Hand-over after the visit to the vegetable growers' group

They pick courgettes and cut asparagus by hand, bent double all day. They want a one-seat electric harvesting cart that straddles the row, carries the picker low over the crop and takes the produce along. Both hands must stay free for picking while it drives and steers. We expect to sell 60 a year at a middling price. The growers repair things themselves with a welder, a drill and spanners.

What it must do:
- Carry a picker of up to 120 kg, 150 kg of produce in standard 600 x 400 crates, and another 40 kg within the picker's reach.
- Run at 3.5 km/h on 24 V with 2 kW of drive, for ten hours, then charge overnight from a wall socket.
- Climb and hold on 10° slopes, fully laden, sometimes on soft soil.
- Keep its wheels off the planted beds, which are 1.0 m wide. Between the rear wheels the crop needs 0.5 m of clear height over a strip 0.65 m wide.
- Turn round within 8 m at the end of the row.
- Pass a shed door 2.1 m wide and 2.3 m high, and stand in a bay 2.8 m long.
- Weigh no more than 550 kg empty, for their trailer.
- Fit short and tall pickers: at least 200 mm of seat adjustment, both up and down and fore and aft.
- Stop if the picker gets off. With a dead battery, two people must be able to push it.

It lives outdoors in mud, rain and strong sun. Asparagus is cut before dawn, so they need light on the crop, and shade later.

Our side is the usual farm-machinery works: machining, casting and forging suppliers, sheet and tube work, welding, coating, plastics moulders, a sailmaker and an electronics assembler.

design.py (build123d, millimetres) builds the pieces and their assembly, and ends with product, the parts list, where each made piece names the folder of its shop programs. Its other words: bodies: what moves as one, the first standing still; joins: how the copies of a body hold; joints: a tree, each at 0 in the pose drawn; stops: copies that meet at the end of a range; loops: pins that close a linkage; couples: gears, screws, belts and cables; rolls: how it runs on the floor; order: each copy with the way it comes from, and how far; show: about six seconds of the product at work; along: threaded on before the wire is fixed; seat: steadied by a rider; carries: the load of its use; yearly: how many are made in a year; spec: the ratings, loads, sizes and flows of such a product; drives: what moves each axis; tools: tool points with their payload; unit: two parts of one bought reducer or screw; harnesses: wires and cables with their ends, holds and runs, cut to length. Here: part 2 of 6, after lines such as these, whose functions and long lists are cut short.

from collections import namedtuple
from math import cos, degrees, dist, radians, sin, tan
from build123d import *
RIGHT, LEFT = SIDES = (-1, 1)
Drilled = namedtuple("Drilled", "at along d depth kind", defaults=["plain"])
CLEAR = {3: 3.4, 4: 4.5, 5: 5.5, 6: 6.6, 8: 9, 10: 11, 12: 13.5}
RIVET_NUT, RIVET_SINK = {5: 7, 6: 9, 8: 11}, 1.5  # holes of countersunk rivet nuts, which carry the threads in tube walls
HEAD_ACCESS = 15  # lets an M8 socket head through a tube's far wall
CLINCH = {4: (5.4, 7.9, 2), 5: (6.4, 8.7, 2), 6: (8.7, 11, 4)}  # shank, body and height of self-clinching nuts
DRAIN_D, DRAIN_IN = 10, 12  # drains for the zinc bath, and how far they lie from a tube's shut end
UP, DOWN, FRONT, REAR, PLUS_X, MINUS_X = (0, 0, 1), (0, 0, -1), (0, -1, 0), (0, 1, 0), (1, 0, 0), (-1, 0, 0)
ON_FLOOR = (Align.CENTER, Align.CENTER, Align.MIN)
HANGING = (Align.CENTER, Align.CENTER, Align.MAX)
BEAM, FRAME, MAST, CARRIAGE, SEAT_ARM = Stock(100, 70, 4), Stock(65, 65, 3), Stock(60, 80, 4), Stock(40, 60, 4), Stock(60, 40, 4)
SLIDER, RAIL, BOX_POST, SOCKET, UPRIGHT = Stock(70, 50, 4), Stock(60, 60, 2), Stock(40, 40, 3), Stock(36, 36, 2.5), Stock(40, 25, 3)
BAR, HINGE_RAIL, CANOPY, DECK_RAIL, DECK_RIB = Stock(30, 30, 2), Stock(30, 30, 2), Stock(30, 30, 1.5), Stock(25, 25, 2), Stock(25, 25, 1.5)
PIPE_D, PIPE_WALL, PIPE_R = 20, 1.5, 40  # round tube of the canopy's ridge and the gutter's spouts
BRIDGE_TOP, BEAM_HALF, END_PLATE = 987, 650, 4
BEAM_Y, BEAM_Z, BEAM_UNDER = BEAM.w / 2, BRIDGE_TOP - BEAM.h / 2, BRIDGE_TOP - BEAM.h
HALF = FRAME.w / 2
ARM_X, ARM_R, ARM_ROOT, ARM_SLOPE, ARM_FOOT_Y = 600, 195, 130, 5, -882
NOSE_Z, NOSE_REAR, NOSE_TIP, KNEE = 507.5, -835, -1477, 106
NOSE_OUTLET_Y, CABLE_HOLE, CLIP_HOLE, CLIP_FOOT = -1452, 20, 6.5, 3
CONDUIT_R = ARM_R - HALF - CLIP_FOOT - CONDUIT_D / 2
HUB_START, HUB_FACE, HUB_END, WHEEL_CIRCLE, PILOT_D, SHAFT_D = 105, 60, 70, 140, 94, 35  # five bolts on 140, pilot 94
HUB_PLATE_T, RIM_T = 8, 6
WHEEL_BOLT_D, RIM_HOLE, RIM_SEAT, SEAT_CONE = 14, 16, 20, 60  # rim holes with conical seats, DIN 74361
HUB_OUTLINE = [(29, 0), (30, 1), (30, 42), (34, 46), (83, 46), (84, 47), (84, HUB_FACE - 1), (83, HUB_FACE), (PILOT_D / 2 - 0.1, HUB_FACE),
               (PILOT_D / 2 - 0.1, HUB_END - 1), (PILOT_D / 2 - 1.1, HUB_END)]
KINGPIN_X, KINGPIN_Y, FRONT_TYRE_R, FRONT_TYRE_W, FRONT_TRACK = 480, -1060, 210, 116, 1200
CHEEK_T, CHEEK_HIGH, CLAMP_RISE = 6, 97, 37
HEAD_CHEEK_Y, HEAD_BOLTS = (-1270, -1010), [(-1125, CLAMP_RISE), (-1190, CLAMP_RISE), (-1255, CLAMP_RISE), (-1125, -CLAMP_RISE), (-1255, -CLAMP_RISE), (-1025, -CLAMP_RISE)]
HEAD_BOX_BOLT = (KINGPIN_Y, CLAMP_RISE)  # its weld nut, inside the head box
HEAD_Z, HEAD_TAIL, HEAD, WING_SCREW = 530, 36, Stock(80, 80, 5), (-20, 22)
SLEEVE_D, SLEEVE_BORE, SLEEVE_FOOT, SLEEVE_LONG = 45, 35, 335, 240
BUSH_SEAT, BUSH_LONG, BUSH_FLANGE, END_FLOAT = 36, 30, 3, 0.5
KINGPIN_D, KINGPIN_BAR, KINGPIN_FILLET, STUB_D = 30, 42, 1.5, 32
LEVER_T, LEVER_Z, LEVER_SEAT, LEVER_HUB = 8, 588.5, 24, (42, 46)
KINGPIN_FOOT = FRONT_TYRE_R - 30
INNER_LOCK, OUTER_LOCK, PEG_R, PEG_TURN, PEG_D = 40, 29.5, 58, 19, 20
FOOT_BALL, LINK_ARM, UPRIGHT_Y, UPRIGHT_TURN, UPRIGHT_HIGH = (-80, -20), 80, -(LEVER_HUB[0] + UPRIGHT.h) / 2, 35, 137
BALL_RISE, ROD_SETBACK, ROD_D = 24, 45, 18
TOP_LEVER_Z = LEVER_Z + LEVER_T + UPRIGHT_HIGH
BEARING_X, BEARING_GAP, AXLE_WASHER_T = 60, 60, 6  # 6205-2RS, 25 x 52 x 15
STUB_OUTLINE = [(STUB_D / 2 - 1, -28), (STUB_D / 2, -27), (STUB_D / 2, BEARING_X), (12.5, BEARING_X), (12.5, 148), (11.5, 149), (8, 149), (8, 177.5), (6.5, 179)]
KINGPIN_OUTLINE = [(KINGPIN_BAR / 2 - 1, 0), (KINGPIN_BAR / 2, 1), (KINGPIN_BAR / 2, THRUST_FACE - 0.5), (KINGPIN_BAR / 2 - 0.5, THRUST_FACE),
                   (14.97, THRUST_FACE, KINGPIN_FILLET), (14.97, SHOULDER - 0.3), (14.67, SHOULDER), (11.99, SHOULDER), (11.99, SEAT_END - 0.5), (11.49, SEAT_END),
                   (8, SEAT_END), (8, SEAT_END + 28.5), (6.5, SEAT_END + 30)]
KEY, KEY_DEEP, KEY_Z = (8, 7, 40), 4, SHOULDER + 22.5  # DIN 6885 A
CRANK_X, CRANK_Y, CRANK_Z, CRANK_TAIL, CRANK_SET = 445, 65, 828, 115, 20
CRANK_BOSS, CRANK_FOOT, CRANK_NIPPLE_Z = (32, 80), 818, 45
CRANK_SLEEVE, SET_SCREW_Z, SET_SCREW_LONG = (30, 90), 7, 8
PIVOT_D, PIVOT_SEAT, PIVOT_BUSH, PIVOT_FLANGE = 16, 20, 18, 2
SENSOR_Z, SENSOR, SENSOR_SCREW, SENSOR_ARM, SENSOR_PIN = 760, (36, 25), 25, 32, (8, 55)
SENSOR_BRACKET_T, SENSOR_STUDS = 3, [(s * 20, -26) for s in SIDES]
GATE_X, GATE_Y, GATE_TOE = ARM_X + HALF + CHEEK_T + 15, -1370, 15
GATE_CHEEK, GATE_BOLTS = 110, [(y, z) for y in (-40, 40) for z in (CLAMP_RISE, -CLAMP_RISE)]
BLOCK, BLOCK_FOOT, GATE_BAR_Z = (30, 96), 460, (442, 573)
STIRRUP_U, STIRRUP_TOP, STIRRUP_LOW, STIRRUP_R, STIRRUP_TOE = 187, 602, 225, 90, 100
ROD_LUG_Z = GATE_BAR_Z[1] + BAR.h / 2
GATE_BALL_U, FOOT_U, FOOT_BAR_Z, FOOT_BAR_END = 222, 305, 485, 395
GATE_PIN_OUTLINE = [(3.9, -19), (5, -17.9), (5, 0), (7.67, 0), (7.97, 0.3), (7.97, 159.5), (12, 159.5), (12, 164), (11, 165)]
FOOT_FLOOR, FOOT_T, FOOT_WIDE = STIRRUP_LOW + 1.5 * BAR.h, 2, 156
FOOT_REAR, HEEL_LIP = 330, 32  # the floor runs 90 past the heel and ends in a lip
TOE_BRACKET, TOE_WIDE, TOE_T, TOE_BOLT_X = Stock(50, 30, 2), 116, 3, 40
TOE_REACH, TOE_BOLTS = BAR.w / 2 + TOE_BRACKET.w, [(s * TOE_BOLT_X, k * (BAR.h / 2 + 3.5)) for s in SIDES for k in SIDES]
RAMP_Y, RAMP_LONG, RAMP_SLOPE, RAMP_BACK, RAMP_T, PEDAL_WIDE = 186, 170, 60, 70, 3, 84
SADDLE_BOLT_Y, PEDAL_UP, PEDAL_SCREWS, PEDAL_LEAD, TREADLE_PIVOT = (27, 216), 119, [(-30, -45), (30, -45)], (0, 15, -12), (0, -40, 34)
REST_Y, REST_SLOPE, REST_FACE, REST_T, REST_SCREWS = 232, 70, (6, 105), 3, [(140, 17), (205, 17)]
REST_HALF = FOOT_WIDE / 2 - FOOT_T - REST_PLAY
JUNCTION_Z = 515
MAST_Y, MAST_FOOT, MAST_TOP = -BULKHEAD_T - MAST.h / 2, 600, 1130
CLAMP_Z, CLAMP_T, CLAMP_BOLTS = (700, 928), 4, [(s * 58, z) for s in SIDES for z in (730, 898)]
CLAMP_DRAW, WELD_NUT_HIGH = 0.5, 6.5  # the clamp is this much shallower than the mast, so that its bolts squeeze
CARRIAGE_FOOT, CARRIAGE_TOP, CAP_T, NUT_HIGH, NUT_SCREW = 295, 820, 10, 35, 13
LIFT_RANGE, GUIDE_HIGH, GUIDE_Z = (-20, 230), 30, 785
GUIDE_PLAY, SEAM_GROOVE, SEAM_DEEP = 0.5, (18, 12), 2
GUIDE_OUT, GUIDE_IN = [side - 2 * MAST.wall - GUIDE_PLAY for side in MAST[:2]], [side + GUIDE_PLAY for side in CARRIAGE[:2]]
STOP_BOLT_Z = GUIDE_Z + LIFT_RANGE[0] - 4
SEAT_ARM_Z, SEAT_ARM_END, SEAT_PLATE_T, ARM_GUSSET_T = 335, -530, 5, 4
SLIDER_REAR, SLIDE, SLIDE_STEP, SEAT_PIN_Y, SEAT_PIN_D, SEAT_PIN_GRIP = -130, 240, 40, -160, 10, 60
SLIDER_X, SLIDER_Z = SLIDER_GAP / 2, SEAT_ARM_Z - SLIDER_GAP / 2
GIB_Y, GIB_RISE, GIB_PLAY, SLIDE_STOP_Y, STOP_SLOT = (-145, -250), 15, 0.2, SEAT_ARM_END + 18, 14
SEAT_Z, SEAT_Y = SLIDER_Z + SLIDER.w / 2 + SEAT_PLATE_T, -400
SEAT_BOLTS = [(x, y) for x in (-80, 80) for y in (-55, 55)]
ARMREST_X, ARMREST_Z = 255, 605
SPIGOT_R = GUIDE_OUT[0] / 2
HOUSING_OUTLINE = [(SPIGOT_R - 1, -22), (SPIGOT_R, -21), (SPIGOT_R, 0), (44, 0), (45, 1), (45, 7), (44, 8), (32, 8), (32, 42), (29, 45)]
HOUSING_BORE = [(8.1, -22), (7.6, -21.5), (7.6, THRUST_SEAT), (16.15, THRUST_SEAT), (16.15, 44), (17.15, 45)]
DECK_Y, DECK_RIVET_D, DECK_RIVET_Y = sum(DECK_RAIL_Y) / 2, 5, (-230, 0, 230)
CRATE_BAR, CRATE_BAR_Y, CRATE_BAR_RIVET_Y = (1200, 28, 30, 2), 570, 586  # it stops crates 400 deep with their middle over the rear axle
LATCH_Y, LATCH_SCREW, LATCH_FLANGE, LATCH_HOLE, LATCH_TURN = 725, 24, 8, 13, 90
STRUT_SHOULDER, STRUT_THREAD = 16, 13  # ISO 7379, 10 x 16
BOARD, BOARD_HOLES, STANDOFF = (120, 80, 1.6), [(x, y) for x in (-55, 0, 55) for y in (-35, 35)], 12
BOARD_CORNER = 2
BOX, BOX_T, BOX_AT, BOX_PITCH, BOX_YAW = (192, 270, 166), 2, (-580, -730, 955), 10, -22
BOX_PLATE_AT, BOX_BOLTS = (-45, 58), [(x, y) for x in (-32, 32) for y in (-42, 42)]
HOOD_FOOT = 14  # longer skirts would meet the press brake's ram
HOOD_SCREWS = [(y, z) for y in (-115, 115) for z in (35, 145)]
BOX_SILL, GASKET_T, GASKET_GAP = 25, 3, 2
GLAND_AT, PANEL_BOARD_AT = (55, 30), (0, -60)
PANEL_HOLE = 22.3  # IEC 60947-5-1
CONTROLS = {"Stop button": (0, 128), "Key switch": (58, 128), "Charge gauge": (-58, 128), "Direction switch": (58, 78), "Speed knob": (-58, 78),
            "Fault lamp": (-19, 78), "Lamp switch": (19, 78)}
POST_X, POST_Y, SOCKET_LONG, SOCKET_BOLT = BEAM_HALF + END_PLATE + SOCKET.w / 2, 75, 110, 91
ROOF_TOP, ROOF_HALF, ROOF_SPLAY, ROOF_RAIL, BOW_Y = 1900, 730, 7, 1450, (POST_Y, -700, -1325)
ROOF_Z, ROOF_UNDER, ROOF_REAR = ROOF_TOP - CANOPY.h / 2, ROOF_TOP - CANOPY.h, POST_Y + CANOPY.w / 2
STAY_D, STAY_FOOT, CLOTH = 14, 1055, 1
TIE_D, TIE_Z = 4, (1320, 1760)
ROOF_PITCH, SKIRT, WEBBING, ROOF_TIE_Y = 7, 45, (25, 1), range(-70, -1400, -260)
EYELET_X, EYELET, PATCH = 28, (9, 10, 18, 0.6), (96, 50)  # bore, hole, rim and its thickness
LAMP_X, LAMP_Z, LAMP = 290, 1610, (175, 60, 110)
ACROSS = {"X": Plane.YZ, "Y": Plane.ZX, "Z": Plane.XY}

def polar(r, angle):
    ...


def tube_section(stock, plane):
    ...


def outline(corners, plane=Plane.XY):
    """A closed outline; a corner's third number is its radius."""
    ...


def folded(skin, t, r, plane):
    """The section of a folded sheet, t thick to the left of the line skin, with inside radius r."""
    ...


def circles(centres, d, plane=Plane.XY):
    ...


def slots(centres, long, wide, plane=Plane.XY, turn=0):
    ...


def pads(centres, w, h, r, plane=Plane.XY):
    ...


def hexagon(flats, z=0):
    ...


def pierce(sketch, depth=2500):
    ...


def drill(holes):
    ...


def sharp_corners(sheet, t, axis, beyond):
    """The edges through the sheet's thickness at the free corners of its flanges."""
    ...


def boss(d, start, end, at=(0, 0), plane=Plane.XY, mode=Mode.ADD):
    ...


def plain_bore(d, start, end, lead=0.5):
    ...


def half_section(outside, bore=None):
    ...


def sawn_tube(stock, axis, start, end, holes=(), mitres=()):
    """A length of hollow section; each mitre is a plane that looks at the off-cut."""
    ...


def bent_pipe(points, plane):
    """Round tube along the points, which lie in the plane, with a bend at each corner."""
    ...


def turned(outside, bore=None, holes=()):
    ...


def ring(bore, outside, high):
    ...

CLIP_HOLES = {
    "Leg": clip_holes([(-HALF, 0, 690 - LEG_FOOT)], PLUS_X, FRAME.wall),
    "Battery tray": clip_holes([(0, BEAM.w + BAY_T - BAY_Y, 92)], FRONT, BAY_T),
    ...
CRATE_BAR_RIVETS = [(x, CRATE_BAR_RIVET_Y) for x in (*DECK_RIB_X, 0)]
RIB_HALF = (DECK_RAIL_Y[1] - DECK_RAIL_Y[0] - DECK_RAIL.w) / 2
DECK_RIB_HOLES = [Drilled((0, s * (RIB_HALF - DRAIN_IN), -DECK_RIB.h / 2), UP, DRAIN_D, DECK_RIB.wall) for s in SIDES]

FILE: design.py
RIB_RIVET_HOLES = [Drilled((0, y, DECK_RIB.h / 2), DOWN, DECK_RIVET_D, DECK_RIB.wall) for y in (*DECK_RIVET_Y, CRATE_BAR_RIVET_Y - DECK_Y)]
RIB_LATCH_HOLES = [Drilled((0, LATCH_Y - DECK_Y, DECK_RIB.h / 2), DOWN, LATCH_HOLE, DECK_RIB.h)]


def make_deck_rib():
    return sawn_tube(DECK_RIB, "Y", -RIB_HALF, RIB_HALF, DECK_RIB_HOLES + RIB_RIVET_HOLES)


def make_centre_rib():
    return sawn_tube(DECK_RIB, "Y", -RIB_HALF, RIB_HALF, DECK_RIB_HOLES + RIB_RIVET_HOLES + RIB_LATCH_HOLES)


def make_crate_bar():  # keeps the crates from sliding back behind the rear axle
    long, foot, high, t = CRATE_BAR
    with BuildPart() as bar:
        extrude(folded([(0, high), (0, 0), (foot, 0)], t, 2, Plane.YZ), amount=long / 2, both=True)
        fillet(sharp_corners(bar, t, Axis.Z, high - 1), 8)
        pierce(circles([(x, y - CRATE_BAR_Y) for x, y in CRATE_BAR_RIVETS], DECK_RIVET_D))
    return bar.part


# ---------------------------------------------------------------- steering
def head_cheek_holes():
    pierce(circles([(y - KINGPIN_Y, z) for y, z in (*HEAD_BOLTS, HEAD_BOX_BOLT)], CLEAR[8], Plane.YZ))


def make_outer_head_cheek():
    front, rear = HEAD_CHEEK_Y
    with BuildPart() as cheek:
        extrude(pads([((front + rear) / 2 - KINGPIN_Y, 0)], rear - front, CHEEK_HIGH, 8, Plane.YZ), amount=CHEEK_T / 2, both=True)
        head_cheek_holes()
    return cheek.part


def make_inner_head_cheek():  # it rises past the head box, which is welded to it all round
    (front, rear), half, top = (y - KINGPIN_Y for y in HEAD_CHEEK_Y), CHEEK_HIGH / 2, HEAD_Z + HEAD.h / 2 + 8 - NOSE_Z
    with BuildPart() as cheek:
        extrude(outline([(front, -half, 8), (rear, -half, 8), (rear, top, 8), (-rear, top, 8), (-rear - 30, half, 20), (front, half, 8)], Plane.YZ), amount=CHEEK_T / 2, both=True)
        head_cheek_holes()
    return cheek.part


PEG_AT = polar(PEG_R, PEG_TURN)
HEAD_HOLES = [Drilled((*at, HEAD.h / 2), DOWN, d + 0.2, HEAD.h) for at, d in (((0, 0), SLEEVE_D), (PEG_AT, PEG_D))]
HEAD_HOLES += [Drilled((WING_SCREW[0], -HEAD.w / 2, s * WING_SCREW[1]), REAR, 8, HEAD.wall, "tapped") for s in SIDES]  # the lower one drains the box


def make_head_box():
    return sawn_tube(HEAD, "X", -HEAD_TAIL, ARM_X - HALF - CHEEK_T - KINGPIN_X, HEAD_HOLES)


SLEEVE_OUTLINE = [(SLEEVE_D / 2, 0), (SLEEVE_D / 2, SLEEVE_LONG)]
SLEEVE_SEAT = [(BUSH_SEAT / 2 + 0.5, 0), (BUSH_SEAT / 2, 1), (BUSH_SEAT / 2, BUSH_LONG + 1), (SLEEVE_BORE / 2, BUSH_LONG + 2)]
NIPPLE_Z = 100
SLEEVE_HOLES = [Drilled((0, -SLEEVE_D / 2, NIPPLE_Z), REAR, 6, 8, "tapped")]


def make_kingpin_sleeve():
    return turned(SLEEVE_OUTLINE, SLEEVE_SEAT + [(r, SLEEVE_LONG - z) for r, z in SLEEVE_SEAT[::-1]], SLEEVE_HOLES)


def flanged(seat, bore, long, flange, rim, tight, lead=0.5):
    """Outside and bore of a bush with its flange on z = 0; the bore is turned larger by what pressing in closes it."""
    r = (seat + tight) / 2
    return [(r - 0.4, -long), (r, 1 - long), (r, 0), (rim / 2, 0), (rim / 2, flange)], plain_bore(bore + tight, -long, flange, lead)


KINGPIN_BUSH = flanged(BUSH_SEAT, KINGPIN_D, BUSH_LONG, BUSH_FLANGE, KINGPIN_BAR, 0.08, KINGPIN_FILLET)
SMALL_BUSH = flanged(PIVOT_SEAT, PIVOT_D, PIVOT_BUSH, PIVOT_FLANGE, 26, 0.06)


def make_kingpin_bush():
    return turned(*KINGPIN_BUSH)


def make_pivot_bush():
    return turned(*SMALL_BUSH)


PEG_FOOT = HEAD_Z - HEAD.h / 2 - 5


def make_stop_peg():
    with BuildPart() as peg:
        Cylinder(PEG_D / 2, LEVER_Z + LEVER_T + 0.5 - PEG_FOOT, align=ON_FLOOR)
    return peg.part


KINGPIN_HOLES = [Drilled((KINGPIN_BAR / 2, 0, FRONT_TYRE_R - KINGPIN_FOOT), MINUS_X, STUB_D, KINGPIN_BAR)]


def make_kingpin():  # one piece with its thrust face, so that no weld lies where it bends most
    with BuildPart() as pin:
        revolve(half_section(KINGPIN_OUTLINE), Axis.Z)
        extrude(slots([(0, KEY_Z)], KEY[2], KEY[0], Plane.YZ.offset(LEVER_SEAT / 2 - KEY_DEEP), 90), amount=KEY[1], mode=Mode.SUBTRACT)
        drill(KINGPIN_HOLES)
    return pin.part


def make_stub_axle():
    return turned(STUB_OUTLINE)


SPACER = [(16, 0), (16, BEARING_GAP)], [(13, 0), (13, BEARING_GAP)]


def make_axle_washer():
    return ring(16.5, 32, AXLE_WASHER_T)


def make_bearing_spacer():
    return turned(*SPACER)


LEVER_HUB_SECTION = plain_bore(LEVER_HUB[0], 0, LEVER_HUB[1], -0.5), plain_bore(LEVER_SEAT, 0, LEVER_HUB[1], 0.3)
LEVER_KEYWAY, HUB_KEYWAY = (KEY[0], LEVER_SEAT / 2 + 3.3), (10, SHAFT_D / 2 + 3.3)  # DIN 6885


def keyway(wide, reach):
    pierce(outline([(0, -wide / 2), (reach, -wide / 2), (reach, wide / 2), (0, wide / 2)]))


def make_lever_hub():  # the kingpin's nut draws it onto the shoulder with 120 N m
    with BuildPart() as hub:
        revolve(half_section(*LEVER_HUB_SECTION), Axis.Z)
        keyway(*LEVER_KEYWAY)
    return hub.part


def make_steering_lever():
    x, y = FOOT_BALL
    end = INNER_LOCK - degrees(1 / PEG_R)
    with BuildPart() as lever:
        extrude(outline([(x - 16, y + 16, 12), (x - 16, y - 16, 12), (-10, -56, 12), (42, -56, 12), (80, -26, 20), (80, 38, 20), (40, 76, 20), (-16, 34, 12)]),
                amount=LEVER_T / 2, both=True)
        pierce(circles([(0, 0)], LEVER_HUB[0] + 0.3))
        pierce(circles([FOOT_BALL], 12.3))
        with BuildSketch() as stop_slot:  # its front end meets the peg at the inner lock
            with BuildLine(mode=Mode.PRIVATE):
                sweep_of_peg = CenterArc((0, 0), PEG_R, PEG_TURN - end, end + OUTER_LOCK + 3)
            SlotArc(sweep_of_peg, PEG_D + 2)
        pierce(stop_slot.sketch)
    return lever.part


UPRIGHT_HOLES = [Drilled((0, UPRIGHT.h / 2, 15), FRONT, CLEAR[5], UPRIGHT.wall)]  # vent


def make_lever_upright():
    return sawn_tube(UPRIGHT, "Z", 0, UPRIGHT_HIGH, UPRIGHT_HOLES)


def make_top_lever():
    with BuildPart() as lever:
        extrude(outline([(-11, -30, 6), (8, -56, 6), (LINK_ARM + 24, -6, 14), (LINK_ARM + 4, 24, 14), (32, 0, 12)]), amount=LEVER_T / 2, both=True)
        pierce(circles([(LINK_ARM, 0)], 12.3))
    return lever.part


CRANK_BALL = polar(CRANK_TAIL, 90 + CRANK_SET)
CRANK_BOSS_SECTION = plain_bore(CRANK_BOSS[0], 0, CRANK_BOSS[1], -0.5), plain_bore(PIVOT_SEAT, 0, CRANK_BOSS[1])


def make_bell_crank():
    x, y = CRANK_BALL
    with BuildPart() as crank:
        extrude(outline([(-20, -28, 20), (LINK_ARM + 15, -15, 12), (LINK_ARM + 15, 15, 12), (20, 30, 20), (x + 9, y + 19, 12), (x - 19, y + 9, 12)]), amount=LEVER_T / 2, both=True)
        pierce(circles([(0, 0)], CRANK_BOSS[0] + 0.3))
        pierce(circles([(LINK_ARM, 0), CRANK_BALL], 12.3))
        pierce(circles([(0, SENSOR_ARM)], SENSOR_PIN[0] + 0.2))
    return crank.part


CRANK_BOSS_HOLES = [Drilled((0, CRANK_BOSS[0] / 2, CRANK_NIPPLE_Z), FRONT, 6, 8, "tapped")]


def make_crank_boss():  # a nipple fills the room between its bushes with grease
    return turned(*CRANK_BOSS_SECTION, CRANK_BOSS_HOLES)


def make_sensor_pin():
    return plain_rod(SENSOR_PIN[0], 0, SENSOR_PIN[1])


def make_sensor_bracket():
    with BuildPart() as bracket:
        extrude(folded([(22, 0), (-CRANK_Y, 0), (-CRANK_Y, -38)], SENSOR_BRACKET_T, 3, Plane.YZ), amount=SENSOR_SCREW + 10, both=True)
        pierce(circles([(s * SENSOR_SCREW, 0) for s in SIDES], 6.4))
        pierce(circles(SENSOR_STUDS, 7, Plane.XZ))
    return bracket.part


def gate_frame(side):
    return Pos(side * GATE_X, GATE_Y, 0) * Rot(0, 0, side * GATE_TOE)


def on_gate(side, inward, y, z):
    return gate_frame(side) * Pos(-side * inward, y, z)


def spot(location):
    return tuple(location.position)


FOOT_ROD_Z = LEVER_Z + LEVER_T + BALL_RISE
CRANK_BALL_Z = CRANK_Z + LEVER_T + BALL_RISE
FOOT_RODS = [((s * (KINGPIN_X + FOOT_BALL[0]), KINGPIN_Y + FOOT_BALL[1], FOOT_ROD_Z), spot(on_gate(s, GATE_BALL_U, 0, ROD_LUG_Z + LEVER_T + BALL_RISE))) for s in SIDES]
DRAG_LINKS = [((s * (KINGPIN_X + LINK_ARM), KINGPIN_Y, TOP_LEVER_Z + LEVER_T + BALL_RISE), (s * (CRANK_X + LINK_ARM), CRANK_Y, CRANK_BALL_Z)) for s in SIDES]
CROSS_ROD = tuple((s * (CRANK_X + CRANK_BALL[0]), CRANK_Y + CRANK_BALL[1], CRANK_BALL_Z) for s in (LEFT, RIGHT))
ROD_BORE, ROD_THREAD = 10, 26  # both threads are right-handed: the toe is set by turning a rod end with its stud lifted out


def rod_threads(balls):
    return [Drilled((0, 0, z), way, 12, ROD_THREAD, "tapped") for z, way in ((0, UP), (dist(*balls) - 2 * ROD_SETBACK, DOWN))]


def steering_rod(balls):
    with BuildPart() as rod:
        Cylinder(ROD_D / 2, dist(*balls) - 2 * ROD_SETBACK, align=ON_FLOOR)
        Hole(ROD_BORE / 2)
        drill(rod_threads(balls))
    return rod.part


def make_foot_rod():
    return steering_rod(FOOT_RODS[0])


def make_drag_link():
    return steering_rod(DRAG_LINKS[0])


def make_cross_rod():
    return steering_rod(CROSS_ROD)


# ---------------------------------------------------------------- foot gates
def make_gate_cheek():
    with BuildPart() as cheek:
        extrude(pads([(0, 0)], GATE_CHEEK, CHEEK_HIGH, 8, Plane.YZ), amount=CHEEK_T / 2, both=True)
        pierce(circles(GATE_BOLTS, CLEAR[8], Plane.YZ))
    return cheek.part


BLOCK_HOLES = [Drilled((0, 0, BLOCK[1]), DOWN, PIVOT_SEAT, BLOCK[1], "reamed"),
               Drilled((0, BLOCK[0] / 2, BLOCK[1] / 2), FRONT, 6, 7, "tapped")]  # for the grease nipple


def make_pivot_block():
    with BuildPart() as block:
        Box(BLOCK[0], BLOCK[0], BLOCK[1], align=ON_FLOOR)
        drill(BLOCK_HOLES)
    return block.part


def make_gate_pin():
    return turned(GATE_PIN_OUTLINE)


GATE_BAR_END, GATE_BAR_TAIL = STIRRUP_U - BAR.w / 2, 24
# Each bar has a drain beside the end that the stirrup shuts
GATE_BAR_DRAIN, FOOT_BAR_DRAIN = (Drilled((x, 0, -BAR.h / 2), UP, DRAIN_D, BAR.wall) for x in (GATE_BAR_END - DRAIN_IN, DRAIN_IN))
GATE_BAR_HOLES = [Drilled((0, 0, BAR.h / 2), DOWN, 16.2, BAR.h), GATE_BAR_DRAIN]
# The pin's shoulder is drawn onto the lower bar's bottom wall
LOWER_BAR_HOLES = [Drilled((0, 0, BAR.h / 2), DOWN, 16.2, BAR.wall), Drilled((0, 0, -BAR.h / 2), UP, 10.2, BAR.wall), GATE_BAR_DRAIN]
FOOT_BAR_START = STIRRUP_U + BAR.w / 2
SADDLE_HOLES, SADDLE_Y = [Drilled((0, y, BAR.h / 2), DOWN, CLEAR[6], BAR.h) for y in SADDLE_BOLT_Y], (-30, 285)
STIRRUP_HOLES = [Drilled((0, -BAR.w / 2, JUNCTION_Z - STIRRUP_TOP), REAR, CLEAR[6], BAR.w),
                 Drilled((STIRRUP_R + STIRRUP_TOE - 25, 0, STIRRUP_LOW - BAR.h / 2 - STIRRUP_TOP), UP, CLEAR[6], BAR.wall)]  # drain


def make_gate_bar():
    return sawn_tube(BAR, "X", -GATE_BAR_TAIL, GATE_BAR_END, GATE_BAR_HOLES)


def make_lower_gate_bar():
    return sawn_tube(BAR, "X", -GATE_BAR_TAIL, GATE_BAR_END, LOWER_BAR_HOLES)


def make_stirrup():
    drop = STIRRUP_LOW - STIRRUP_TOP
    with BuildPart() as stirrup:
        with BuildLine(Plane.XZ) as path:
            FilletPolyline((0, 0), (0, drop), (STIRRUP_R + STIRRUP_TOE, drop), radius=STIRRUP_R)
        sweep(tube_section(BAR, Plane.XY), path.line)
        drill(STIRRUP_HOLES)
    return stirrup.part


def make_foot_bar():
    return sawn_tube(BAR, "X", 0, FOOT_BAR_END - FOOT_BAR_START, [FOOT_BAR_DRAIN])


def make_foot_saddle():
    return sawn_tube(BAR, "Y", *SADDLE_Y, SADDLE_HOLES)


def make_rod_lug():
    reach = GATE_BALL_U - STIRRUP_U
    with BuildPart() as lug:
        extrude(outline([(-24, -24, 8), (20, -24, 20), (reach + 16, -13, 10), (reach + 16, 13, 10), (20, 24, 20), (-24, 24, 8)]), amount=LEVER_T)
        pierce(pads([(0, 0)], BAR.w + 0.4, BAR.h + 0.4, 2 * BAR.wall))
        pierce(circles([(reach, 0)], 12.3))
    return lug.part


def make_toe_bracket():
    return sawn_tube(TOE_BRACKET, "X", -TOE_WIDE / 2, TOE_WIDE / 2)


def make_toe_clamp():
    with BuildPart() as clamp:
        extrude(pads([(0, 0)], TOE_WIDE, 56, 5, Plane.XZ), amount=TOE_T)
        pierce(circles(TOE_BOLTS, CLEAR[6], Plane.XZ))
    return clamp.part


def make_toe_plate():
    with BuildPart() as plate:
        extrude(folded([(-72, 22), (-72, 0), (72, 0), (72, 22)], TOE_T, 3, Plane.XY.offset(-32)), amount=125)
        fillet(sharp_corners(plate, TOE_T, Axis.Y, 21), 8)
        pierce(slots([(s * TOE_BOLT_X, 28) for s in SIDES], 107, CLEAR[6], Plane.XZ, 90))
    return plate.part


def foot_floor_holes():
    pierce(circles([(0, y) for y in SADDLE_BOLT_Y], CLEAR[6]), 5)


PEDAL_SEAT = Plane((0, RAMP_Y, 0), x_dir=MINUS_X, z_dir=(0, *polar(1, 90 - RAMP_SLOPE))).location * Pos(0, PEDAL_UP, RAMP_T)


def make_pedal_ramp():
    run, high = polar(RAMP_LONG, RAMP_SLOPE)
    crest, (front, rear) = RAMP_Y - run, SADDLE_BOLT_Y
    with BuildPart() as ramp:
        extrude(folded([(front - 12, 0), (crest - high / tan(radians(RAMP_BACK)), 0), (crest, high), (RAMP_Y, 0), (rear + 12, 0)], RAMP_T, 3, Plane.YZ),
                amount=PEDAL_WIDE / 2, both=True)
        pierce(circles(PEDAL_SCREWS, CLEAR[6], Plane(PEDAL_SEAT)), 5)
        pierce(circles([PEDAL_LEAD[:2]], 18, Plane(PEDAL_SEAT)), 5)
        pierce(slots([(0, -62)], 76, 44, Plane((0, crest, high), x_dir=PLUS_X, z_dir=(0, *polar(1, 90 + RAMP_BACK))), 90), 5)  # for the cable
        foot_floor_holes()
    return ramp.part


def make_heel_rest():  # its cheeks are screwed to the pedal box's walls
    half, (low, high) = REST_HALF, REST_FACE
    across = Plane((0, REST_Y, 0), x_dir=PLUS_X, z_dir=(0, *polar(1, 180 - REST_SLOPE)))
    toe = REST_SCREWS[0][0] - 12
    root = [tuple(across.from_local_coords((0, depth, up)))[1:] for depth, up in ((-14, high), (1, high), (1, low), (-8, low))]
    with BuildPart() as rest:
        extrude(folded([(half, -130), (half, 0), (-half, 0), (-half, -130)], REST_T, 3, across), amount=high)
        extrude(outline([*root, (toe, root[-1][1], 6), (toe, 30, 6)], Plane.YZ), amount=half, both=True, mode=Mode.INTERSECT)
        pierce(circles(REST_SCREWS, CLINCH[6][0], Plane.YZ))
    return rest.part


def make_pedal_box():
    half, front, rear, high = FOOT_WIDE / 2, -185, FOOT_REAR, 160
    with BuildPart() as box:
        extrude(folded([(-half, high - 25), (-half, 0), (half, 0), (half, high - 25)], FOOT_T, 2, Plane.XZ.offset(6 - rear)), amount=rear - front - 12)
        pierce(outline([(-110, high + 1), (135, HEEL_LIP), (rear + 1, HEEL_LIP), (rear + 1, high + 1)], Plane.YZ))
        extrude(folded([(front, high), (front, 0), (rear, 0), (rear, HEEL_LIP)], FOOT_T, 2, Plane.YZ), amount=half - 6, both=True)
        fillet(sharp_corners(box, FOOT_T, Axis.Z, HEEL_LIP - 1), 6)
        pierce(slots([(30, high - 22)], 32, 8, Plane.XZ))
        pierce(circles([(-48, high - 22), (-10, high - 22)], CLEAR[6], Plane.XZ))
        pierce(circles([(y, z + FOOT_T) for y, z in REST_SCREWS], CLEAR[6], Plane.YZ))
        foot_floor_holes()
    return box.part


def make_foot_plate():
    half, front, rear = FOOT_WIDE / 2, -20, FOOT_REAR
    with BuildPart() as plate:
        extrude(folded([(-half, HEEL_LIP), (-half, 0), (half, 0), (half, HEEL_LIP)], FOOT_T, 2, Plane.XZ.offset(6 - rear)), amount=rear - front - 6)
        extrude(folded([(front, 0), (rear, 0), (rear, HEEL_LIP)], FOOT_T, 2, Plane.YZ), amount=half - 6, both=True)
        fillet(sharp_corners(plate, FOOT_T, Axis.Z, HEEL_LIP - 1), 12)
        foot_floor_holes()
    return plate.part


# ---------------------------------------------------------------- rear hubs
HUB_BORE = plain_bore(SHAFT_D, 0, HUB_END, 1)
WHEEL_BOLTS = [polar(WHEEL_CIRCLE / 2, 72 * k) for k in range(5)]
HUB_HOLES = [Drilled((x, y, HUB_FACE), DOWN, WHEEL_BOLT_D, 14, "tapped") for x, y in WHEEL_BOLTS]


def make_rear_hub():
    with BuildPart() as hub:
        revolve(half_section(HUB_OUTLINE, HUB_BORE), Axis.Z)
        keyway(*HUB_KEYWAY)
        drill(HUB_HOLES)
    return hub.part


def make_hub_end_plate():
    return ring(CLEAR[12], 56, HUB_PLATE_T)


# ---------------------------------------------------------------- seat lift
MAST_HOLES = [Drilled((s * MAST.w / 2, 0, z - MAST_FOOT), (-s, 0, 0), d, MAST.wall, kind)
              for s in SIDES for z, d, kind in ((MAST_FOOT + 15, 4, "tapped"), (STOP_BOLT_Z, CLEAR[8], "plain"), (MAST_TOP - 11, CLEAR[6], "plain"))]
CARRIAGE_HOLES = [Drilled((-x * CARRIAGE.w / 2, -y * CARRIAGE.h / 2, GUIDE_Z + GUIDE_HIGH / 2 - CARRIAGE_FOOT), (x, y, 0), 4, CARRIAGE.wall, "tapped")
                  for x, y, _ in (FRONT, REAR, PLUS_X, MINUS_X)]
NUT_SCREWS = [(x * NUT_SCREW, y * NUT_SCREW) for x in SIDES for y in SIDES]
CAP_HOLES = [Drilled((x, y, CAP_T), DOWN, 5, CAP_T, "tapped") for x, y in NUT_SCREWS]
HOUSING_NIPPLE = (0, -32, 18)
HOUSING_HOLES = [*(Drilled((s * SPIGOT_R, 0, -11), (-s, 0, 0), 6, 19.5, "tapped") for s in SIDES),
                 Drilled(HOUSING_NIPPLE, REAR, 5, 26), Drilled(HOUSING_NIPPLE, REAR, 6, 8, "tapped")]
UPPER_GUIDE_HOLES = [Drilled((-x * side / 2, -y * side / 2, GUIDE_HIGH / 2), (x, y, 0), 7.2, side) for (x, y, _), side in zip((PLUS_X, REAR), GUIDE_OUT)]
LOWER_GUIDE_HOLES, GUIDE_FLANGE = [Drilled((-GUIDE_OUT[0] / 2, 0, 15), PLUS_X, 4.2, GUIDE_OUT[0])], 5


def make_mast():
    return sawn_tube(MAST, "Z", 0, MAST_TOP - MAST_FOOT, MAST_HOLES)


def make_mast_clamp():  # two halves welded along the middle
    half, middle = MAST.w / 2, sum(CLAMP_Z) / 2
    with BuildPart() as clamp:
        extrude(folded([(80, -CLAMP_DRAW), (half, -CLAMP_DRAW), (half, -MAST.h), (0, -MAST.h)], CLAMP_T, 5, Plane.XY), amount=CLAMP_Z[1] - middle, both=True)
        pierce(circles([(x, z - middle) for x, z in CLAMP_BOLTS if x > 0], 12, Plane.XZ))
        pierce(circles([(-MAST.h / 2, s * (STOP_BOLT_Z - middle)) for s in SIDES], CLEAR[8], Plane.YZ))
    return clamp.part


def make_seat_carriage():
    return sawn_tube(CARRIAGE, "Z", 0, CARRIAGE_TOP - CARRIAGE_FOOT, CARRIAGE_HOLES)


def make_carriage_cap():
    with BuildPart() as cap:
        extrude(pads([(0, 0)], CARRIAGE.w, CARRIAGE.h, 2 * CARRIAGE.wall), amount=CAP_T)
        Hole(10.5)
        drill(CAP_HOLES)
    return cap.part


GUIDE_CORNERS, SEAM_AT = (5, 7), [(0, s * ((GUIDE_OUT[1] + SEAM_GROOVE[1]) / 2 - SEAM_DEEP)) for s in SIDES]


def guide_body(high):
    extrude(pads([(0, 0)], *GUIDE_OUT, GUIDE_CORNERS[0]), amount=high)
    pierce(slots(SEAM_AT, *SEAM_GROOVE))


def make_upper_guide():
    with BuildPart() as guide:
        guide_body(GUIDE_HIGH)
        pierce(pads([(0, 0)], *GUIDE_IN, GUIDE_CORNERS[1]))
        drill(UPPER_GUIDE_HOLES)
    return guide.part


def make_lower_guide():
    with BuildPart() as guide:
        guide_body(GUIDE_HIGH - GUIDE_FLANGE)
        extrude(pads([(0, 0)], MAST.w, MAST.h, 2 * MAST.wall), amount=-GUIDE_FLANGE)
        pierce(pads([(0, 0)], *GUIDE_IN, GUIDE_CORNERS[1]))
        drill(LOWER_GUIDE_HOLES)
    return guide.part


def make_thrust_housing():
    return turned(HOUSING_OUTLINE, HOUSING_BORE, HOUSING_HOLES)


def pin_hole(y, z, wide):
    return Drilled((-wide / 2, y - SEAT_ARM_END, z), PLUS_X, SEAT_PIN_D + 0.5, wide)


SEAT_ARM_LONG = MAST_Y - CARRIAGE.h / 2 - SEAT_ARM_END
SEAT_ARM_HOLES = [*(pin_hole(SEAT_PIN_Y - y, 0, SEAT_ARM.h) for y in range(0, SLIDE + 1, SLIDE_STEP)),
                  Drilled((0, SLIDE_STOP_Y - SEAT_ARM_END, -SEAT_ARM.w / 2), UP, 8, SEAT_ARM.wall, "tapped"),
                  Drilled((0, SEAT_ARM_LONG - 2 * DRAIN_IN, -SEAT_ARM.w / 2), UP, CLEAR[6], SEAT_ARM.wall)]
GIB_HOLES = [Drilled((x, y - SEAT_ARM_END, z), way, 8, SLIDER.wall, "tapped") for y in GIB_Y
             for x, z, way in ((SLIDER.h / 2, GIB_RISE, MINUS_X), (SLIDER.h / 2, -GIB_RISE, MINUS_X), (0, -SLIDER.w / 2, UP))]
SLIDER_HOLES = [pin_hole(SEAT_PIN_Y, SEAT_ARM_Z - SLIDER_Z, SLIDER.h), *GIB_HOLES]
# The rear end of this slot meets the head of the stop screw at the last pin hole
STOP_SLOT_AT, STOP_SLOT_LONG = (-SLIDER_X, SLIDE_STOP_Y - SEAT_ARM_END + SLIDE / 2 - 1.5, -SLIDER.w / 2), SLIDE + STOP_SLOT + 2


def make_seat_arm():
    return sawn_tube(SEAT_ARM, "Y", 0, SEAT_ARM_LONG, SEAT_ARM_HOLES)


def make_arm_gusset():  # laps the joint of seat arm and carriage on each side
    with BuildPart() as gusset:
        extrude(outline([(18, -22, 6), (18, 22, 6), (-45, 22, 20), (-80, 8, 6), (-80, -8, 6), (-45, -22, 20)], Plane.YZ), amount=ARM_GUSSET_T / 2, both=True)
    return gusset.part


def make_seat_slider():
    with BuildPart() as slider:
        extrude(tube_section(SLIDER, ACROSS["Y"]), amount=SLIDER_REAR - SEAT_ARM_END)
        drill(SLIDER_HOLES)
        pierce(slots([STOP_SLOT_AT[:2]], STOP_SLOT_LONG, STOP_SLOT, Plane.XY.offset(STOP_SLOT_AT[2]), 90), SLIDER.wall)
    return slider.part


def make_slider_cap():
    with BuildPart() as cap:
        extrude(pads([(0, 0)], SLIDER.h, SLIDER.w, 2 * SLIDER.wall, Plane.XZ), amount=END_PLATE)
    return cap.part


def make_seat_plate():
    high, half = ARMREST_Z - SEAT_Z + SEAT_PLATE_T, 223
    with BuildPart() as plate:
        extrude(folded([(-half - 50, high - SEAT_PLATE_T), (-half, high - SEAT_PLATE_T), (-half, 0), (half, 0), (half, high - SEAT_PLATE_T), (half + 50, high - SEAT_PLATE_T)],
                       SEAT_PLATE_T, 8, Plane.XZ), amount=75, both=True)
        pierce(circles(SEAT_BOLTS, CLEAR[8]))
        pierce(circles([(s * ARMREST_X, k * 50) for s in SIDES for k in SIDES], CLEAR[6]))
    return plate.part


# ---------------------------------------------------------------- control box
PANEL_POSTS = [(PANEL_BOARD_AT[0] + x, PANEL_BOARD_AT[1] + y) for x, y in BOARD_HOLES]

def make_control_box():
    wide, long, high = BOX[0] / 2, BOX[1] / 2, BOX[2]
    with BuildPart() as box:
        extrude(folded([(14 - long, high), (-long, high), (-long, 0), (long, 0), (long, high), (long - 14, high)], BOX_T, 2, Plane.YZ), amount=wide - 4.5, both=True)
        extrude(folded([(-wide, BOX_SILL), (-wide, 0), (wide, 0), (wide, BOX_SILL)], BOX_T, 2, Plane.XZ), amount=long - 4.5, both=True)
        for s in SIDES:  # returns on both end walls take the gasket and the hood's screws; the reliefs at the floor's corners drain the box
            extrude(folded([(s * wide, s * (long - 30)), (s * wide, s * long), (-s * wide, s * long), (-s * wide, s * (long - 30))], BOX_T, 2, Plane.XY.offset(BOX_SILL + 1)),
                    amount=high - BOX_SILL - 5.5)
            with Locations((0, s * (long - BOX_T / 2), 5)):
                Box(BOX[0] - 1, BOX_T, BOX_SILL - 6, align=ON_FLOOR)
            with Locations((s * (wide - BOX_T / 2), 0, 5)):
                Box(BOX_T, BOX[1] - 2 * BOX_T - 1, BOX_SILL - 5, align=ON_FLOOR)
        pierce(circles(HOOD_SCREWS, 5.4, Plane.YZ))
        pierce(circles(list(CONTROLS.values()), PANEL_HOLE, Plane.XZ.offset(-long)), 5)
        pierce(circles([(BOX_PLATE_AT[0] + x, BOX_PLATE_AT[1] + y) for x, y in BOX_BOLTS], CLEAR[5]), 5)
        pierce(circles([GLAND_AT], 16.3), 5)
        pierce(circles(PANEL_POSTS, 4.2), 5)
        pierce(circles([(6 * k, PANEL_BOARD_AT[1] + 55) for k in range(-3, 4)], 2.4), 5)  # sound holes for the buzzer
    return box.part


def make_box_gasket():  # drawn free: the hood squeezes it by a third
    wide, long, high = BOX[0] / 2 + GASKET_T, BOX[1] / 2 - 4, BOX[2] + GASKET_T
    with BuildPart() as gasket:
        extrude(folded([(wide, HOOD_FOOT + 1), (wide, high), (-wide, high), (-wide, HOOD_FOOT + 1)], GASKET_T, 1, Plane.XZ), amount=long, both=True)
        pierce(outline([(s * y, z) for s in SIDES for y, z in [(long - 26, BOX_SILL), (long - 26, BOX[2] - 5), (long - 10, BOX[2] - 5), (long - 10, high + 1)][::s]], Plane.YZ))
        pierce(circles(HOOD_SCREWS, 5, Plane.YZ))
    return gasket.part


def make_box_hood():
    wide, long, high = BOX[0] / 2 + GASKET_GAP + BOX_T, BOX[1] / 2, BOX[2] + GASKET_GAP + BOX_T
    with BuildPart() as hood:
        extrude(folded([(wide, HOOD_FOOT), (wide, high), (-wide, high), (-wide, HOOD_FOOT)], BOX_T, 2, Plane.XZ.offset(long + 4)), amount=-2 * long - 16)
        pierce(circles(HOOD_SCREWS, 5, Plane.YZ))
    return hood.part


def make_panel_board():
    with BuildPart() as board:
        extrude(pads([(0, 0)], BOARD[0], BOARD[1], BOARD_CORNER), amount=BOARD[2])
        pierce(circles(BOARD_HOLES, 3.5))
    return board.part


def make_junction_board():
    return make_panel_board()


# ---------------------------------------------------------------- canopy
def zinc_vent(foot, stock):  # lets the air out of a post in the zinc bath
    return Drilled((0, -stock.h / 2, ROOF_UNDER - foot - 16), REAR, DRAIN_D, stock.wall)


POST_BOLT_HOLE, LAMP_BOLT_Z = Drilled((0, -CANOPY.h / 2, SOCKET_BOLT), REAR, CLEAR[8], CANOPY.h), LAMP_Z + 30
OUTER_POST_HOLES, CENTRE_POST_HOLES = [POST_BOLT_HOLE, zinc_vent(BEAM_UNDER, BAR)], [POST_BOLT_HOLE, zinc_vent(BRIDGE_TOP, CANOPY)]
LAMP_POST_HOLES = [*(Drilled((0, s * CANOPY.h / 2, 20), (0, -s, 0), d, CANOPY.wall) for s, d in zip(SIDES, (CLEAR[8], HEAD_ACCESS))), zinc_vent(LAMP_BOLT_Z - 20, CANOPY)]
BOW_HOLES = [Drilled((s * 630, 0, -CANOPY.h / 2), UP, DRAIN_D, CANOPY.wall) for s in SIDES]  # drains for the zinc bath
RIDGE_VENT = [Drilled((0, 0, CANOPY.h / 2), DOWN, DRAIN_D, CANOPY.wall)]
STAY_ENDS = Vector(0, POST_Y - CANOPY.w / 2, STAY_FOOT), Vector(0, BOW_Y[2] + CANOPY.w / 2, ROOF_Z)
STAY_RISE = (STAY_ENDS[1] - STAY_ENDS[0]).get_angle(Vector(FRONT))
STAY_LONG = (STAY_ENDS[1] - STAY_ENDS[0]).length
STAY_HOLES = [Drilled((0, y, -STAY_D / 2), UP, CLEAR[4], 3) for y in (-25, 25 - STAY_LONG)]


def roof_edge(side):
    return Pos(side * ROOF_HALF, ROOF_REAR, 0) * Rot(0, 0, side * ROOF_SPLAY)


def roof_half(y):
    return ROOF_HALF + (ROOF_REAR - y) * tan(radians(ROOF_SPLAY))


def make_canopy_post():
    return sawn_tube(BAR, "Z", 0, ROOF_UNDER - BEAM_UNDER, OUTER_POST_HOLES)


def make_centre_post():
    return sawn_tube(CANOPY, "Z", 0, ROOF_UNDER - BRIDGE_TOP, CENTRE_POST_HOLES + CLIP_HOLES["Centre post"])


def make_roof_rail():
    return sawn_tube(CANOPY, "Y", -ROOF_RAIL, 0, CLIP_HOLES["Roof rail"])


def roof_bow(y, holes=()):
    half = roof_half(y) - CANOPY.w / cos(radians(ROOF_SPLAY))
    c, s = polar(1, ROOF_SPLAY)
    return sawn_tube(CANOPY, "X", -half - 10, half + 10, [*BOW_HOLES, *holes], [Plane((k * half, 0, 0), z_dir=(k * c, s, 0)) for k in SIDES])


def make_rear_bow():
    return roof_bow(BOW_Y[0], CLIP_HOLES["Rear bow"] + RIDGE_VENT)


def make_middle_bow():
    return roof_bow(BOW_Y[1], CLIP_HOLES["Middle bow"])


def make_front_bow():
    return roof_bow(BOW_Y[2], RIDGE_VENT)


def make_canopy_stay():
    c, s = polar(1, STAY_RISE)
    with BuildPart() as stay:
        boss(STAY_D, -10, STAY_LONG + 10, plane=Plane.XZ)
        pierce(circles([(0, 0)], STAY_D - 3, Plane.XZ))
        split(bisect_by=Plane((0, 0, 0), z_dir=(0, c, s)), keep=Keep.BOTTOM)
        split(bisect_by=Plane((0, -STAY_LONG, 0), z_dir=(0, c, s)), keep=Keep.TOP)
        drill(STAY_HOLES)
    return stay.part


def make_lamp_post():
    return sawn_tube(CANOPY, "Z", 0, ROOF_UNDER - LAMP_BOLT_Z + 20, LAMP_POST_HOLES + CLIP_HOLES["Lamp post"])


CLOTH_OFF = WEBBING[1] + CLOTH  # the roof lies outside the straps and the side curtains


def eave(side, y):
    """A point on the roof's edge, from the middle of the rear bow's upper rear edge."""
    return Vector(side * (roof_half(ROOF_REAR + y) + CLOTH_OFF / cos(radians(ROOF_SPLAY))), y, CLOTH_OFF)


def ridge(y):
    return Vector(0, y, CLOTH_OFF + eave(LEFT, y).X * tan(radians(ROOF_PITCH)))


RIDGE_TOPS = [(y, ridge(y - ROOF_REAR).Z - PIPE_D / 2 / cos(radians(ROOF_PITCH))) for y in BOW_Y[::2]]
RIDGE_PATH = [(BOW_Y[0], 0), *RIDGE_TOPS, (BOW_Y[2], 0)]


def make_ridge_tube():  # gives the roof its fall to both sides
    return bent_pipe(RIDGE_PATH, Plane.YZ)


def make_curtain_patch():  # doubles the cloth under the eyelets
    with BuildPart() as patch:
        extrude(pads([(0, 0)], *PATCH, 8, Plane.XZ), amount=-CLOTH)
        pierce(circles([(s * EYELET_X, 0) for s in SIDES], EYELET[1], Plane.XZ))
    return patch.part


def make_rear_curtain():
    c, s = polar(1, ROOF_SPLAY)
    corner, hem = ROOF_HALF + CLOTH_OFF / c, 1180 - ROOF_TOP
    with BuildPart() as curtain:
        extrude(folded([(-corner - 40 * s, -40 * c), (-corner, 0), (corner, 0), (corner + 40 * s, -40 * c)], CLOTH, 2, Plane.XY.offset(hem)), amount=-hem - 6)
        extrude(folded([(-30, 0), (0, 0), (0, -100)], CLOTH, 2, Plane.YZ), amount=ROOF_HALF - 40, both=True)
        pierce(outline([(-710, hem - 1), (-560, hem + 42, 400), (-280, hem + 52, 600), (-50, hem + 96, 500), (170, hem + 46, 600), (430, hem + 28, 900), (710, hem - 1)], Plane.XZ), 5)
        pierce(circles([(x + k * EYELET_X, z - ROOF_TOP) for x in (-POST_X, 0, POST_X) for k in SIDES for z in TIE_Z], EYELET[1], Plane.XZ), 5)
    return curtain.part


def side_curtain(side):
    crease = Plane((0, -70, -690), x_dir=(1, 0, 0), z_dir=(0, -cos(radians(20)), sin(radians(20))))
    with BuildPart() as curtain:
        extrude(folded([(0, 900), (0, 0), polar(300, -75)], CLOTH, 40, crease.offset(-200)), amount=2200)
        extrude(outline([(-4, -6), (-4, -660), (-130, -712), (-1060, -440), (-1420, -50), (-1420, -6)], Plane.YZ), amount=200, both=True, mode=Mode.INTERSECT)
        extrude(folded([(-30, 0), (0, 0), (0, -40)], CLOTH, 2, Plane.XZ.offset(4)), amount=1416)
        if side == RIGHT:
            mirror(about=Plane.YZ, mode=Mode.REPLACE)
    return curtain.part


def make_left_curtain():
    return side_curtain(LEFT)


def make_right_curtain():
    return side_curtain(RIGHT)


def cloth_fold(start, finish, one, other, r=2):
    """Cloth that is folded along a line, and reaches from there along the two vectors."""
    plane = Plane(start, z_dir=finish - start)
    a, b = (tuple(plane.to_local_coords(start + way))[:2] for way in (one, other))
    skin = [a, (0, 0), b] if a[0] * b[1] > a[1] * b[0] else [b, (0, 0), a]
    extrude(folded(skin, CLOTH, r, plane), amount=(finish - start).length)


def make_roof_tarpaulin():  # it has no holes; its skirts are sewn over the curtains, and the darts in its gables are sewn shut
    front, rear = -ROOF_RAIL, CLOTH
    with BuildPart() as roof:
        cloth_fold(ridge(rear - 8), ridge(front + 8), *(eave(s, front) - ridge(front) for s in SIDES), PIPE_D / 2)
        for s in SIDES:
            fall, along = (eave(s, 0) - ridge(0)).normalized(), (ridge(front) - ridge(rear)).normalized()
            panel = Plane(ridge(0), z_dir=fall.cross(along))
            off_cut = [eave(s, y) + fall * out for y, out in ((rear, -5), (front, -5), (front, 200), (rear, 200))]
            pierce(outline([tuple(panel.to_local_coords(p))[:2] for p in off_cut], panel), 5)
            cloth_fold(eave(s, -SKIRT), eave(s, front + 12), fall * -20, Vector(DOWN) * SKIRT)
            for y, k in ((rear, 1), (front, -1)):
                cloth_fold(ridge(y) + fall * 4, eave(s, y) - fall * 12, along * 20 * k, Vector(DOWN) * 200)
        split(bisect_by=Plane.XY.offset(-SKIRT), keep=Keep.TOP)
        for y in (rear, front):
            pierce(pads([(0, 20)], 2, 140, 0.5, Plane.XZ.offset(-y)), 2)
    return roof.part


# ---------------------------------------------------------------- standard parts
FLATS = {6: 10, 8: 13, 10: 16, 12: 18, 16: 24}


def hex_bolt(d, long):
    with BuildPart() as bolt:
        extrude(hexagon(FLATS[d]), amount={6: 4, 8: 5.3, 10: 6.4, 12: 7.5}[d])
        Cylinder(d / 2, long, align=HANGING)
    return bolt.part


def button_screw(d, long):
    head, high, key = {3: (5.7, 1.65, 2), 4: (7.6, 2.2, 2.5), 5: (9.5, 2.75, 3), 6: (10.5, 3.3, 4)}[d]
    with BuildPart() as screw:
        revolve(half_section([(d / 2, -long), (d / 2, 0), (head / 2, 0), (head / 2, 0.2 * high), (0.42 * head, 0.55 * high), (0.26 * head, high)]), Axis.Z)
        extrude(hexagon(key, high), amount=-0.6 * high, mode=Mode.SUBTRACT)
    return screw.part


def cap_screw(d, long):
    head, key = {4: (7, 3), 5: (8.5, 4), 6: (10, 5), 8: (13, 6)}[d]
    with BuildPart() as screw:
        Cylinder(head / 2, d, align=ON_FLOOR)
        Cylinder(d / 2, long, align=HANGING)
        extrude(hexagon(key, d), amount=-d / 2, mode=Mode.SUBTRACT)
    return screw.part


def make_coach_bolt():
    with BuildPart() as bolt:
        revolve(half_section([(3, -100), (3, 0), (8, 0), (8, 0.8), (6, 2.4), (3, 3.4)]), Axis.Z)
        Box(6.2, 6.2, 3.8, align=HANGING)
    return bolt.part


def on_seat_cone(d):
    """The point of a wheel bolt's cone that has this diameter, from the rim's face."""
    return d / 2, (d - RIM_SEAT) / 2 / tan(radians(SEAT_CONE / 2))


def make_wheel_bolt():
    with BuildPart() as bolt:
        revolve(half_section([(WHEEL_BOLT_D / 2, -23), on_seat_cone(WHEEL_BOLT_D), on_seat_cone(23), (11.5, 4)]), Axis.Z)
        extrude(hexagon(19, 4), amount=11)
    return bolt.part


def make_gib_screw():
    with BuildPart() as screw:
        revolve(half_section([(3, 0), (3, 1.5), (4, 1.5), (4, 13.5)]), Axis.Z)
        extrude(hexagon(4, 13.5), amount=-4, mode=Mode.SUBTRACT)
    return screw.part


def make_set_screw():
    with BuildPart() as screw:
        revolve(half_section([(2.4, -SET_SCREW_LONG), (3, 0.6 - SET_SCREW_LONG), (3, 0)]), Axis.Z)
        extrude(hexagon(3), amount=-3, mode=Mode.SUBTRACT)
    return screw.part


def make_wing_screw():
    with BuildPart() as screw:
        revolve(half_section([(4, -10), (4, 0), (8, 0), (6, 10)]), Axis.Z)
        extrude(outline([(-6, 1), (6, 1), (23, 12, 5), (14, 23, 5), (3, 9), (-3, 9), (-14, 23, 5), (-23, 12, 5)], Plane.XZ), amount=1.6, both=True)
    return screw.part


def blind_rivet(grip):
    """As set: the body fills its hole, and bulges behind the rib's wall."""
    r = DECK_RIVET_D / 2
    return turned([(r - 0.3, -grip - 5), (r, -grip - 3), (r + 0.8, -grip - 1), (r + 0.8, -grip), (r, -grip), (r, 0), (4.75, 0), (4.75, 0.4), (r, 1.3)])


def make_shoulder_screw():
    with BuildPart() as screw:
        revolve(half_section([(4, -STRUT_THREAD), (4, 0), (5, 0), (5, STRUT_SHOULDER), (8, STRUT_SHOULDER), (8, STRUT_SHOULDER + 7)]), Axis.Z)
        extrude(hexagon(5, STRUT_SHOULDER + 7), amount=-4, mode=Mode.SUBTRACT)
    return screw.part


def hex_nut(d, flats, high):
    with BuildPart() as nut:
        extrude(hexagon(flats), amount=high)
        Hole(d / 2)
    return nut.part


def lock_nut(d):
    body, high = {6: (5.2, 7), 8: (6.8, 9.2), 10: (8.4, 11.4), 12: (10.8, 14.4), 16: (14.8, 19.6)}[d]
    with BuildPart() as nut:
        extrude(hexagon(FLATS[d]), amount=body)
        with Locations((0, 0, body)):
            Cone(0.47 * FLATS[d], 0.4 * FLATS[d], high - body, align=ON_FLOOR)
        Hole(d / 2)
    return nut.part


COMBI_WASHER, COMBI_HIGH = (18, 2), 8.8


def make_combi_nut():
    with BuildPart() as nut:
        extrude(hexagon(FLATS[8]), amount=COMBI_HIGH)
        boss(COMBI_WASHER[0], 0, COMBI_WASHER[1])
        Hole(4)
    return nut.part


def terminal_boot(*outlets):
    with BuildPart() as boot:
        revolve(half_section([(13, 0), (13, 19, 5)]), Axis.Z)
        for plane in outlets:
            extrude(outline([(-9, 0), (9, 0), (9, 14, 7), (-9, 14, 7)], plane), amount=20)
        for plane in outlets:
            extrude(outline([(-7.5, 0), (7.5, 0), (7.5, 12.5, 5.5), (-7.5, 12.5, 5.5)], plane.offset(8.5)), amount=12, mode=Mode.SUBTRACT)
        boss(COMBI_WASHER[0] + 0.4, 0, COMBI_WASHER[1], mode=Mode.SUBTRACT)
        extrude(hexagon(FLATS[8] - 0.3), amount=16, mode=Mode.SUBTRACT)
    return boot.part


def clinch_nut(d):
    shank, body, high = CLINCH[d]
    return turned([(shank / 2, -0.9), (shank / 2, 0), (body / 2, 0), (body / 2, high)], [(d / 2, -0.9), (d / 2, high)])


def rivet_thread(d, wall):
    return -wall - 2, -wall - 3 - d


def rivet_nut(d, wall):
    """As set: flush with the wall, and bulged behind it."""
    r, (start, end) = RIVET_NUT[d] / 2, rivet_thread(d, wall)
    return turned([(r - 0.4, end), (r, end + 0.5), (r, start), (r + 1.2, start + 0.5), (r + 1.2, -wall), (r, -wall), (r, -RIVET_SINK), (r + RIVET_SINK, 0)],
                  [(d / 2, end), (d / 2, start), (d / 2 + 0.4, start), (d / 2 + 0.4, 0)])


def plain_rod(d, start, end):
    return turned([(d / 2, start), (d / 2, end)])


def parallel_key(wide, high, long):
    with BuildPart() as key:
        extrude(slots([(0, 0)], long, wide, Plane.YZ, 90), amount=high)
    return key.part


def tube_plug(stock, bore=0):
    w, h = stock.w - 2 * stock.wall, stock.h - 2 * stock.wall
    with BuildPart() as plug:
        extrude(pads([(0, 0)], stock.w, stock.h, 2 * stock.wall), amount=4)
        chamfer(plug.edges().group_by(Axis.Z)[-1], 1.5)
        extrude(pads([(0, 0)], w, h, stock.wall + 1), amount=-11)
        extrude(pads([(0, 0)], w - 5, h - 5, 2), amount=-11, mode=Mode.SUBTRACT)
        if bore:
            Hole(bore / 2)
    return plug.part


def make_gland():
    with BuildPart() as gland:
        revolve(half_section([(8, -8), (8, 3.5), (7.6, 3.5), (7.6, 5.5), (10.6, 5.5), (10.6, 19), (7.6, 25)]), Axis.Z)
        extrude(hexagon(19), amount=3.5)
        Hole(5)
    return gland.part


def grommet(wall, bore):
    r = CABLE_HOLE / 2
    return turned([(r + 1, -wall - 2), (r + 1.5, -wall), (r, -wall), (r, 0), (r + 3, 0), (r + 2, 3)], [(bore / 2, -wall - 2), (bore / 2, 3)])


def cable_clip(d, wall):
    with BuildPart() as clip:
        revolve(half_section([(2.4, -wall - 4), (CLIP_HOLE / 2 + 0.4, -wall - 0.1), (CLIP_HOLE / 2 - 0.1, -wall - 0.1), (CLIP_HOLE / 2 - 0.1, 0), (7, 0), (7, 2)]), Axis.Z)
        Box(2, 10, 10, align=HANGING, mode=Mode.SUBTRACT)
        boss(d + 3.6, -4, 4, (0, CLIP_FOOT + d / 2), Plane.YZ)
        pierce(circles([(0, CLIP_FOOT + d / 2)], d, Plane.YZ))
    return clip.part


ARM_TIE_EYE = (0, ARM_R - CONDUIT_R)
